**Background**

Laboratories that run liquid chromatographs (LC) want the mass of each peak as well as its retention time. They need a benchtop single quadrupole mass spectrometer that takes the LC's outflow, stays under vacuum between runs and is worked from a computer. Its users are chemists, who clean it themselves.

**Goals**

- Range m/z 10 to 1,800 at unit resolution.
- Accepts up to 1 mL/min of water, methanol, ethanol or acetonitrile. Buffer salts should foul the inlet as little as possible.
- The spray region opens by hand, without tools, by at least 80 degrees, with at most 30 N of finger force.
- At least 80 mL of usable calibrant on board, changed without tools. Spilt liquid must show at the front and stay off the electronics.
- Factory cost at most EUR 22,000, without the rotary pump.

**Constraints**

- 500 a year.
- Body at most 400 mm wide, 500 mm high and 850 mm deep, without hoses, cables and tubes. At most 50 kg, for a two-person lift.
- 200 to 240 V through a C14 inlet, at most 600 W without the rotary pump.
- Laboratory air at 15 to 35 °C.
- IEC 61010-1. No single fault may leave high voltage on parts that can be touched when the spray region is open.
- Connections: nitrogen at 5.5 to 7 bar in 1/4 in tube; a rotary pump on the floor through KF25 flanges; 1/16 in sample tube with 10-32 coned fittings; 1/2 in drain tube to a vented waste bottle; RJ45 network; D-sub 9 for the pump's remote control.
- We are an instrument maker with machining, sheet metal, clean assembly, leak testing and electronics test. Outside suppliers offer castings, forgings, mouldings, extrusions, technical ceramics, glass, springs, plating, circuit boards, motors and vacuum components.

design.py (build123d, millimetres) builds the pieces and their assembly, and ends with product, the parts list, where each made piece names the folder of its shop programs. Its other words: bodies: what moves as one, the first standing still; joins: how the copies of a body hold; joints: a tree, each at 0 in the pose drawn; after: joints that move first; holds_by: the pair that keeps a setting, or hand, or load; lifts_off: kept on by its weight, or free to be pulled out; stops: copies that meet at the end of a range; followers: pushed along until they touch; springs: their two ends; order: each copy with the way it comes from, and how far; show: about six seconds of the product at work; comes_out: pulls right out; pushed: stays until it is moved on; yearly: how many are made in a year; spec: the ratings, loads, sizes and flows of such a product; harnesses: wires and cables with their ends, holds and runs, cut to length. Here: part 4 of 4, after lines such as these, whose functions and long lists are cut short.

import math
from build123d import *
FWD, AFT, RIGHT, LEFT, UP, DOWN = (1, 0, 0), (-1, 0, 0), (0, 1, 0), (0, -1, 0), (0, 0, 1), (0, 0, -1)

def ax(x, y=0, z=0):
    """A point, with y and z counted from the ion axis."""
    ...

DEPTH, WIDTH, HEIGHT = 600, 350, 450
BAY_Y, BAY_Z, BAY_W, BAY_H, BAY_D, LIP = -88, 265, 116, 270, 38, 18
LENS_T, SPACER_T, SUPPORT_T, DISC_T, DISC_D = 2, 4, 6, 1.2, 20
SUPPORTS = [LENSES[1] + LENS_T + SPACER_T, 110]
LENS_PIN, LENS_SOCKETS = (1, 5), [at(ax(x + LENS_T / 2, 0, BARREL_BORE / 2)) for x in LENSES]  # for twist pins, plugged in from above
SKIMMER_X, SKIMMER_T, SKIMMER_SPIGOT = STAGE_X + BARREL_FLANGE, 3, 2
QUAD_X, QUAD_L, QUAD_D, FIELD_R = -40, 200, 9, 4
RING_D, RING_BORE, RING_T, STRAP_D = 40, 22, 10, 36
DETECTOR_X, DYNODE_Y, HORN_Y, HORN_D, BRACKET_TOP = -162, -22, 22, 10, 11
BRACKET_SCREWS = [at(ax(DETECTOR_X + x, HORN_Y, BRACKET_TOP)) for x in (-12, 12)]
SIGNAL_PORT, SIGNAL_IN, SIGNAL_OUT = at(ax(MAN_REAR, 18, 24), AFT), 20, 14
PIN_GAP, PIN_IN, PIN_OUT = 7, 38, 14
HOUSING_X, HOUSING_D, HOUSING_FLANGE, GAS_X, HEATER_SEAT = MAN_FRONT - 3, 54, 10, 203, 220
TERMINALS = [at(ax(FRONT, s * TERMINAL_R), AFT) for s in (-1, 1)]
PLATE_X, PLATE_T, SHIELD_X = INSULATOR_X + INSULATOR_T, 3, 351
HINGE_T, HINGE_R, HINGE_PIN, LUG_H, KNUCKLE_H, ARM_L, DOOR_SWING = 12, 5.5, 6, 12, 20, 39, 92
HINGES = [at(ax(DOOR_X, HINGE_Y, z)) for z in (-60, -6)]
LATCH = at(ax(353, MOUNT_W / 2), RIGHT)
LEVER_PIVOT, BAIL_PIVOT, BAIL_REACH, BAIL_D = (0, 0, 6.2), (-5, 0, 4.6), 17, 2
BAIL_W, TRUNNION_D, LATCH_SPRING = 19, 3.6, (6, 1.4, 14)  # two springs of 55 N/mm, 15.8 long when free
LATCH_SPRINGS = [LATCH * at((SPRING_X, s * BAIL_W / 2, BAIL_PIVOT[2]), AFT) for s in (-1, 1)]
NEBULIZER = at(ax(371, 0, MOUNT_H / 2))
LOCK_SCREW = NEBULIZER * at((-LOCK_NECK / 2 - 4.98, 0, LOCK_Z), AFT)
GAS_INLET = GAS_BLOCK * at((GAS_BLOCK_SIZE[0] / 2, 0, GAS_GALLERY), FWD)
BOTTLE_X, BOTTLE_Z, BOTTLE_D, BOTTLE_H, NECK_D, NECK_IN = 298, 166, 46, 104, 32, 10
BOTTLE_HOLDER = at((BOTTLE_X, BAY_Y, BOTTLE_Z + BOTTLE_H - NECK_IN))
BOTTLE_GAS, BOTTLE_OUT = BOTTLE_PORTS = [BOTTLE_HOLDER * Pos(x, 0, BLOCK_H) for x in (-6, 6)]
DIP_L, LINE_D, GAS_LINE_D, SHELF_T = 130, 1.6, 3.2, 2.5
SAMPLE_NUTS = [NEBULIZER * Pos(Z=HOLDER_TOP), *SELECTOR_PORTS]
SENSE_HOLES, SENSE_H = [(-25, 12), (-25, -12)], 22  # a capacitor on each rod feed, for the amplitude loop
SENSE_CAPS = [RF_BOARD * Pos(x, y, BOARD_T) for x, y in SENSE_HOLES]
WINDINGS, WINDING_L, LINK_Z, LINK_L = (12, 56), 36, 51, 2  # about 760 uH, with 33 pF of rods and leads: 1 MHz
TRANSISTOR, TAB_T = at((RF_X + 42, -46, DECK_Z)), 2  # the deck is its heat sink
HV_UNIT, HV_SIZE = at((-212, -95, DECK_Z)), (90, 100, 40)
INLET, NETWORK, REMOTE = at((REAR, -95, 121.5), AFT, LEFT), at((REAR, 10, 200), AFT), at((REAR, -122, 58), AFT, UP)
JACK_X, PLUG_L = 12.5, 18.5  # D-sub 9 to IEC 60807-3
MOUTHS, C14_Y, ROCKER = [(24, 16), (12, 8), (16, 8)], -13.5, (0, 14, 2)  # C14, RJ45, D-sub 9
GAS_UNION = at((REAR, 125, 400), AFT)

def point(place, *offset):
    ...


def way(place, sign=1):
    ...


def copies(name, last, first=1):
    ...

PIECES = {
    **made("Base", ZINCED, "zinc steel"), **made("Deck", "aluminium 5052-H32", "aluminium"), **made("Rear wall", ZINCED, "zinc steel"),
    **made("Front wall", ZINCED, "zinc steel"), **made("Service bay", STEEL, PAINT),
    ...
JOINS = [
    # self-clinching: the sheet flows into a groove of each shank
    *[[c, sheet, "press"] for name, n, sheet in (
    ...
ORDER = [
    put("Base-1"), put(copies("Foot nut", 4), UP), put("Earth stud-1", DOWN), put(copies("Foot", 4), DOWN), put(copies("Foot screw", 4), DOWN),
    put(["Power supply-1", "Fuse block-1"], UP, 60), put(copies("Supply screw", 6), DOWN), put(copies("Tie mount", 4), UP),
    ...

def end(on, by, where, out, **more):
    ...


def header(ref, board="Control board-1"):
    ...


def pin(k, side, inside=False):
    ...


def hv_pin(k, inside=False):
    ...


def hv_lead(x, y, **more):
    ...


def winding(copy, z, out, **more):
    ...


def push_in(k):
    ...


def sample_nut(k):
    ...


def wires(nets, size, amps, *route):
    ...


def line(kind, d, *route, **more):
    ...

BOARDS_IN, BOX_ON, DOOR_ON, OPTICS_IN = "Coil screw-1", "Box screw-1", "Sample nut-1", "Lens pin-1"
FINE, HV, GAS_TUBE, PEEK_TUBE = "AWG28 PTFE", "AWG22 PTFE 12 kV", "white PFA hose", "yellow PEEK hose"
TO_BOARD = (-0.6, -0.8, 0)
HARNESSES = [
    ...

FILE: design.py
    wires("SHIELD", HV, 0.01, "Shield supply", BOX_ON, hv_lead(0, 35), end("HV terminal-1", "spring", point(TERMINALS[0], 0, 0, 12), AFT),
          230, (-195, 10, 365), "t14", 230, "t15", 255, (200, 90, 362), (250, 30, 335)),
    wires("CAPILLARY", HV, 0.01, "Capillary supply", BOX_ON, hv_lead(-15, 35), end("HV terminal-2", "spring", point(TERMINALS[1], 0, 0, 12), AFT),
          255, (-210, 30, 368), "t16", 230, "t17", 225, (210, 112, 350)),
    *[wires(net, HV, 0.01, f"Rod supply {net}", BOARDS_IN, header(ref, "RF board-1"), end("HV supply-1", "lead", point(HV_UNIT, 45, y, 30), FWD), 70)
      for net, ref, y in (("ROD_P", "J3", -16), ("ROD_N", "J4", -24))],
    wires("OCT_A OCT_B", HV, 0.1, "Octopole drive", BOARDS_IN, header("J5", "RF board-1"), pin(2, 0), 220, (7, -106, 303), (24, -50, 315), (90, -50, 320)),
    wires("LINK GND", "AWG20 PTFE", 2, "Link", BOARDS_IN, header("J2", "RF board-1"), winding("Link winding-1", LINK_Z + 1, LEFT, row=FWD, pitch=4), 35),
    wires("BASE RF_24V EMITTER", "AWG24", 1.3, "Pass transistor", BOARDS_IN, header("Q1", "RF board-1"),
          end("Pass transistor-1", "solder", point(TRANSISTOR, 0, -21, 2.85), LEFT, row=FWD, pitch=2.54), 45),
    wires("COLD_P", HV, 0.7, "Coil feed plus", BOARDS_IN, header("J6", "RF board-1"), winding("RF winding-1", 47, TO_BOARD), 55),
    wires("COLD_N", HV, 0.7, "Coil feed minus", BOARDS_IN, header("J7", "RF board-1"), winding("RF winding-2", 57, TO_BOARD), 70),
    wires("RF_P", HV, 0.7, "Tank plus", BOARDS_IN, winding("RF winding-1", 13, FWD), hv_pin(1), 50),
    wires("RF_N", HV, 0.7, "Tank minus", BOARDS_IN, winding("RF winding-2", 91, FWD), hv_pin(2), 55),
    *[wires(net, HV, 0.01, f"Sense {net}", BOARDS_IN, winding(f"RF winding-{k + 1}", z, TO_BOARD),
            end(f"Sense capacitor-{k + 1}", "solder", point(SENSE_CAPS[k], 0, 0, SENSE_H), UP), length)
      for k, (net, z, length) in enumerate((("RF_P", 13, 45), ("RF_N", 91, 85)))],
    # each electrode takes its lead with it: the lead's socket pulls off the feedthrough's pin
    *[wires(net, FINE, 0.01, f"Vacuum lead {net}", OPTICS_IN, socket, end(copy, by, where, out, after=copy), *via)
      for net, socket, copy, by, where, out, via in (
        ("SKIMMER", pin(1, -1, True), "Skimmer-1", "weld", ax(SKIMMER_X + SKIMMER_T, -8, -14), FWD, [23]),
        ("EXIT", pin(1, 1, True), "Exit cap-1", "weld", ax(173, 0, 5), UP, [55, ax(172, -10, 22)]),
        ("OCT_A", pin(2, -1, True), "Octopole disc-3", "weld", ax(SUPPORTS[1] - DISC_T, -8), AFT, [16]),
        ("OCT_B", pin(2, 1, True), "Octopole disc-4", "weld", ax(SUPPORTS[1] + SUPPORT_T + DISC_T, -8), FWD, [16]),
        ("RF_P", hv_pin(1, True), "Filter strap-1", "weld", ax(QUAD_X - PIN_GAP / 2, 0, -STRAP_D / 2), DOWN, [25]),
        ("RF_N", hv_pin(2, True), "Filter strap-2", "weld", ax(QUAD_X + PIN_GAP / 2, 0, STRAP_D / 2), UP, [25]),
        ("EM", hv_pin(3, True), "Multiplier-1", "lead", ax(DETECTOR_X, 10, 8), UP, [45]),
        ("ANODE", end("Signal feedthrough-1", "bullet", point(SIGNAL_PORT, 0, 0, -SIGNAL_IN), FWD), "Multiplier-1", "lead",
         ax(DETECTOR_X, 32, HORN_D / 2), UP, [32]))],
    *[wires(net, FINE, 0.01, f"Vacuum lead {net}", OPTICS_IN, pin(3, side, True), end(f"Lens pin-{k + 1}", "lead", point(LENS_SOCKETS[k], 0, 0, 8), UP), 32)
      for net, side, k in (("LENS1", 1, 1), ("LENS2", -1, 0))],
    wires("GND", "AWG24 PTFE", 0.01, "Multiplier return", OPTICS_IN, end("Multiplier-1", "lead", ax(DETECTOR_X - HORN_D / 2, 31), AFT),
          end("Bracket screw-1", "ring M4", point(BRACKET_SCREWS[0]), LEFT, row=UP), 50),
    line(GAS_TUBE, GAS_LINE_D, "Nitrogen", BOX_ON, end("Gas union-1", "fitting", point(GAS_UNION, 0, 0, -18), FWD),
         end("Inlet fitting-1", "fitting", point(GAS_INLET, 0, 0, 13), way(GAS_INLET)), 265, "t18", 350, (255, 150, 395)),
    line(GAS_TUBE, GAS_LINE_D, "Drying gas", BOX_ON, push_in(5), push_in(2), 140, (260, 80, 352), (222, 66, 378)),
    line(GAS_TUBE, GAS_LINE_D, "Bottle gas", BOX_ON, push_in(4), end("Gas tube nut-1", "fitting", point(BOTTLE_GAS, 0, 0, 9), UP),
         310, (255, 40, 352), (225, -70, 365), (262, -109, 369)),
    line(GAS_TUBE, GAS_LINE_D, "Nebulizer gas", DOOR_ON, push_in(3), push_in(1), 525, (262, 10, 356), (232, -80, 376), (262, -115, 374), (305, -112, 338),
         (372, -75, 338), (344, -10, 368), (330, 35, 374)),
    # the calibrant line and the dip tube are one length of tube
    line(PEEK_TUBE, LINE_D, "Calibrant line", BOX_ON, end("Dip tube nut-1", "fitting", point(BOTTLE_OUT, 0, 0, 9), UP), sample_nut(3), 70, (298, -104, 335)),
    line(PEEK_TUBE, LINE_D, "Sample line", DOOR_ON, sample_nut(1), sample_nut(4), 470, (411, 40, 462), (479, 0, 354), (432, -40, 266),
         (366, -42, 246), "t19", 65, (272, -44, 260), (280, -56, 274)),
    line(PEEK_TUBE, LINE_D, "LC line", DOOR_ON, sample_nut(2), {"by": "open", "at": (304, -178, 163), "out": RIGHT},
         215, (285, -98, 372), (280, -135, 320), (272, -137, 265), "t20", 220, (345, -140, 235), (366, -155, 190)),
    line(GAS_TUBE, LINE_D, "Waste line", DOOR_ON, sample_nut(5), {"by": "open", "at": (315, -178, 158), "out": RIGHT},
         300, (287, -62, 386), (292, -120, 380), (280, -139, 300), (272, -138, 236), "t21", 145, (340, -140, 210), (345, -150, 175)),
    line("black mains cord", 6, "Mains cord", "Mains plug-1", end("Mains inlet-1", "C13", point(INLET, 0, C14_Y - 9, 22), DOWN, drawn="Mains plug-1"),
         {"by": "open", "at": (-325, 20, 8), "out": LEFT}, 200, (-360, -80, 40), amps=2.5),
    line("black control cable", 8, "Pump cable", "Mains plug-1", end("Pump socket-1", "D-sub 9", point(REMOTE, 0, 0, PLUG_L), AFT, drawn="Pump plug-1"),
         {"by": "open", "at": (-312, -40, 6), "out": LEFT}, 195, (-376, -110, 40), amps=0.05),
    line("grey Cat6", 5.5, "Network cable", "Mains plug-1", end("Network module-1", "RJ45", point(NETWORK, 0, 0, 22), AFT, drawn="Network plug-1"),
         {"by": "open", "at": (-380, -10, 4), "out": AFT}, 255, (-375, 10, 132), (-408, 5, 80))]


LATCH_OPEN, DEAD_CENTRE = {"latch": 100, "bail": 115}, {"draw": 0.4}  # the springs give this much as the lever passes
product = {
    "name": "Single quadrupole LC mass spectrometer", "yearly": 500, "pieces": PIECES, "joins": JOINS, "order": ORDER,
    "harnesses": HARNESSES,
    "bodies": {
        "frame": ["Base-1"],
        "door": ["Spray chamber-1", "Shroud-1", "Latch keeper-1", "Nebulizer body-1", "Nebulizer nozzle-1", "Nebulizer seal-1",
                 "Earth plunger-1", "Gas fitting-1", *copies("Knuckle screw", 4),
                 *[c for name in ("Hinge knuckle", "Keeper screw", "Window seal", "Window", "Window ring", "Shroud screw", "Stay",
                                  "Stay screw", "Nebulizer screw", "Target screw", "Shroud post") for c in copies(name, 2)]],
        "lever": ["Latch lever-1"], "trunnion": ["Latch trunnion-1", *copies("Latch spring", 2)], "bail": ["Latch bail-1"],
        "needle": ["Needle holder-1", "Needle ferrule-1", "Needle-1", "Needle spider-1", "Needle seal-1"],
        "lock": ["Lock screw-1"], "nut": ["Sample nut-1"], "bottle": ["Calibrant bottle-1"], "rocker": ["Mains rocker-1"]},
    "joints": [
        # shut, the lever is kept past dead centre by the bail's springs; open, it swings freely
        {"name": "latch", "type": "hinge", "on": "frame", "moves": "lever", "at": point(LATCH, *LEVER_PIVOT), "axis": DOWN,
         "range": [0, 130], "after": DEAD_CENTRE, "holds_by": "hand"},
        {"name": "bail", "type": "hinge", "on": "lever", "moves": "trunnion", "at": point(LATCH, *BAIL_PIVOT), "axis": UP,
         "range": [0, 150], "holds_by": "hand"},
        {"name": "draw", "type": "slide", "on": "trunnion", "moves": "bail", "at": point(LATCH, *BAIL_PIVOT), "axis": FWD, "range": [0, 1]},
        {"name": "door", "type": "hinge", "on": "frame", "moves": "door", "at": point(HINGES[0]), "axis": DOWN,
         "range": [0, DOOR_SWING], "after": DEAD_CENTRE | LATCH_OPEN, "lifts_off": True, "holds_by": "hand"},
        # with the lock screw right out, the needle holder unscrews for a new needle
        {"name": "lock", "type": "screw", "on": "door", "moves": "lock", "at": point(LOCK_SCREW), "axis": AFT, "pitch": 0.5, "range": [0, 180]},
        {"name": "needle", "type": "screw", "on": "door", "moves": "needle", "at": point(NEBULIZER), "axis": UP, "pitch": 0.5,
         "range": [-180, 180], "after": {"lock": 180}, "holds_by": ["Lock screw-1", "Needle holder-1"]},
        # the nut turns on its tube, which does not twist with it
        {"name": "nut", "type": "screw", "on": "needle", "moves": "nut", "at": point(NEBULIZER), "axis": UP, "pitch": 0.794,
         "range": [0, 1800], "comes_out": True},
        {"name": "bottle", "type": "screw", "on": "frame", "moves": "bottle", "at": point(BOTTLE_HOLDER), "axis": DOWN, "pitch": 4,
         "range": [0, 900], "comes_out": True},
        {"name": "power", "type": "hinge", "on": "frame", "moves": "rocker", "at": point(INLET, *ROCKER), "axis": UP, "range": [0, 18],
         "holds_by": ["Mains inlet-1", "Mains rocker-1"]}],
    "followers": [{"joint": "bail", "between": ["Latch bail-1", "Latch keeper-1", "Keeper screw-1"], "pushed": True}],
    "springs": [{"copy": f"Latch spring-{k}", "from": ["trunnion", point(s)], "to": ["bail", point(s, 0, 0, LATCH_SPRING[2])]}
                for k, s in enumerate(LATCH_SPRINGS, 1)],
    "stops": [{"joint": "door", "at": 0, "between": ["Spray chamber-1", "Source mount-1"]},
              {"joint": "door", "at": DOOR_SWING, "between": ["Hinge knuckle-1", "Hinge arm-1"]},
              {"joint": "needle", "at": -180, "between": ["Needle holder-1", "Nebulizer body-1"]},
              {"joint": "needle", "at": 180, "between": ["Needle holder-1", "Lock screw-1"]}],
    "show": [{"move": move, "seconds": seconds} for move, seconds in (
        (DEAD_CENTRE, 0.1), (LATCH_OPEN | {"bail": 82}, 0.8), (LATCH_OPEN | {"draw": 0}, 0.3), ({"door": 90}, 2),
        ({"door": 0}, 2), (DEAD_CENTRE | {"bail": 82}, 0.3), ({"latch": 0, "bail": 0}, 0.8), ({"draw": 0}, 0.1))],

    "spec": {
        "size": [None, WIDTH, None], "volts": 230, "watts": 500, "hot": {"Gas heater-1": 400},
        "flows": [{"of": "nitrogen", "bar": 0.2, "in": ax(GAS_X, 0, 15), "out": ax(SHIELD_X + 8.5), "bore": 0.3}],
        "mates": [["Needle holder-1", "10-32 port"], ["Bottle holder-1", "1/4-28 port"], ["Foreline stub-1", "KF 25"], ["Calibrant bottle-1", "GL32 neck"]],
        "wetted": ["Needle-1", "Needle ferrule-1", "Needle holder-1", "Sample nut-1", "Selection valve-1", "Spray shield-1", "Capillary-1",
                   "Skimmer-1", "Spray chamber-1", "Drain fitting-1", "Calibrant bottle-1", "Dip tube-1", "Source mount-1", "End plate-1",
                   "Entrance cap-1", "Window-1", "Door seal-1", "Plate seal-1", "Window seal-1", "Nebulizer seal-1", "Bottle seal-1"],
        "meets": ["water", "ethanol", "methanol", "acetonitrile"], "range_c": [15, 35],
        "acts": [
            {"act": "open the draw latch", "joint": "latch", "from": 0, "to": LATCH_OPEN["latch"], "grip": "Latch lever-1", "at": point(LATCH, -29, 0, 12),
             "hold": "Base-1", "by": [*copies("Latch spring", 2), "a bought latch passing dead centre"],
             "curve": [[0, 0], [1, 14], [23, 4], [50, -9], [82, 0.5], [100, 0.5]], "source": "worked"},
            {"act": "swing the spray chamber open", "joint": "door", "from": 0, "to": 90, "grip": "Shroud-1", "at": ax(405, 88), "hold": "Base-1",
             "by": [["Hinge knuckle-1", "Hinge arm-1"], "stiffness of the tubes"], "curve": [[0, 0.5], [45, 0.6], [90, 1]], "source": "worked"},
            {"act": "fitting nut", "joint": "nut", "from": 0, "to": 1800, "grip": "Sample nut-1", "at": point(SAMPLE_NUTS[0], 4.3, 0, 8), "hold": "Base-1",
             "by": [["Sample nut-1", "Needle holder-1"], "the ferrule wedged on its tube"], "curve": [[0, 200], [90, 10], [1800, 3]], "source": "worked"},
            {"act": "set the needle", "joint": "needle", "from": 0, "to": 55, "grip": "Needle holder-1", "at": point(NEBULIZER, 3.5, 0, 42), "hold": "Base-1",
             "by": [["Needle seal-1", "Nebulizer body-1"]], "curve": [[0, 8], [10, 5], [55, 5]], "source": "worked"},
            {"act": "unscrew the calibrant bottle", "joint": "bottle", "from": 0, "to": 900, "grip": "Calibrant bottle-1",
             "at": (BOTTLE_X + BOTTLE_D / 2, BAY_Y, 205), "hold": "Base-1", "by": [["Calibrant bottle-1", "Bottle seal-1"]],
             "curve": [[0, 900], [90, 30], [900, 10]], "source": "worked"}]},
}
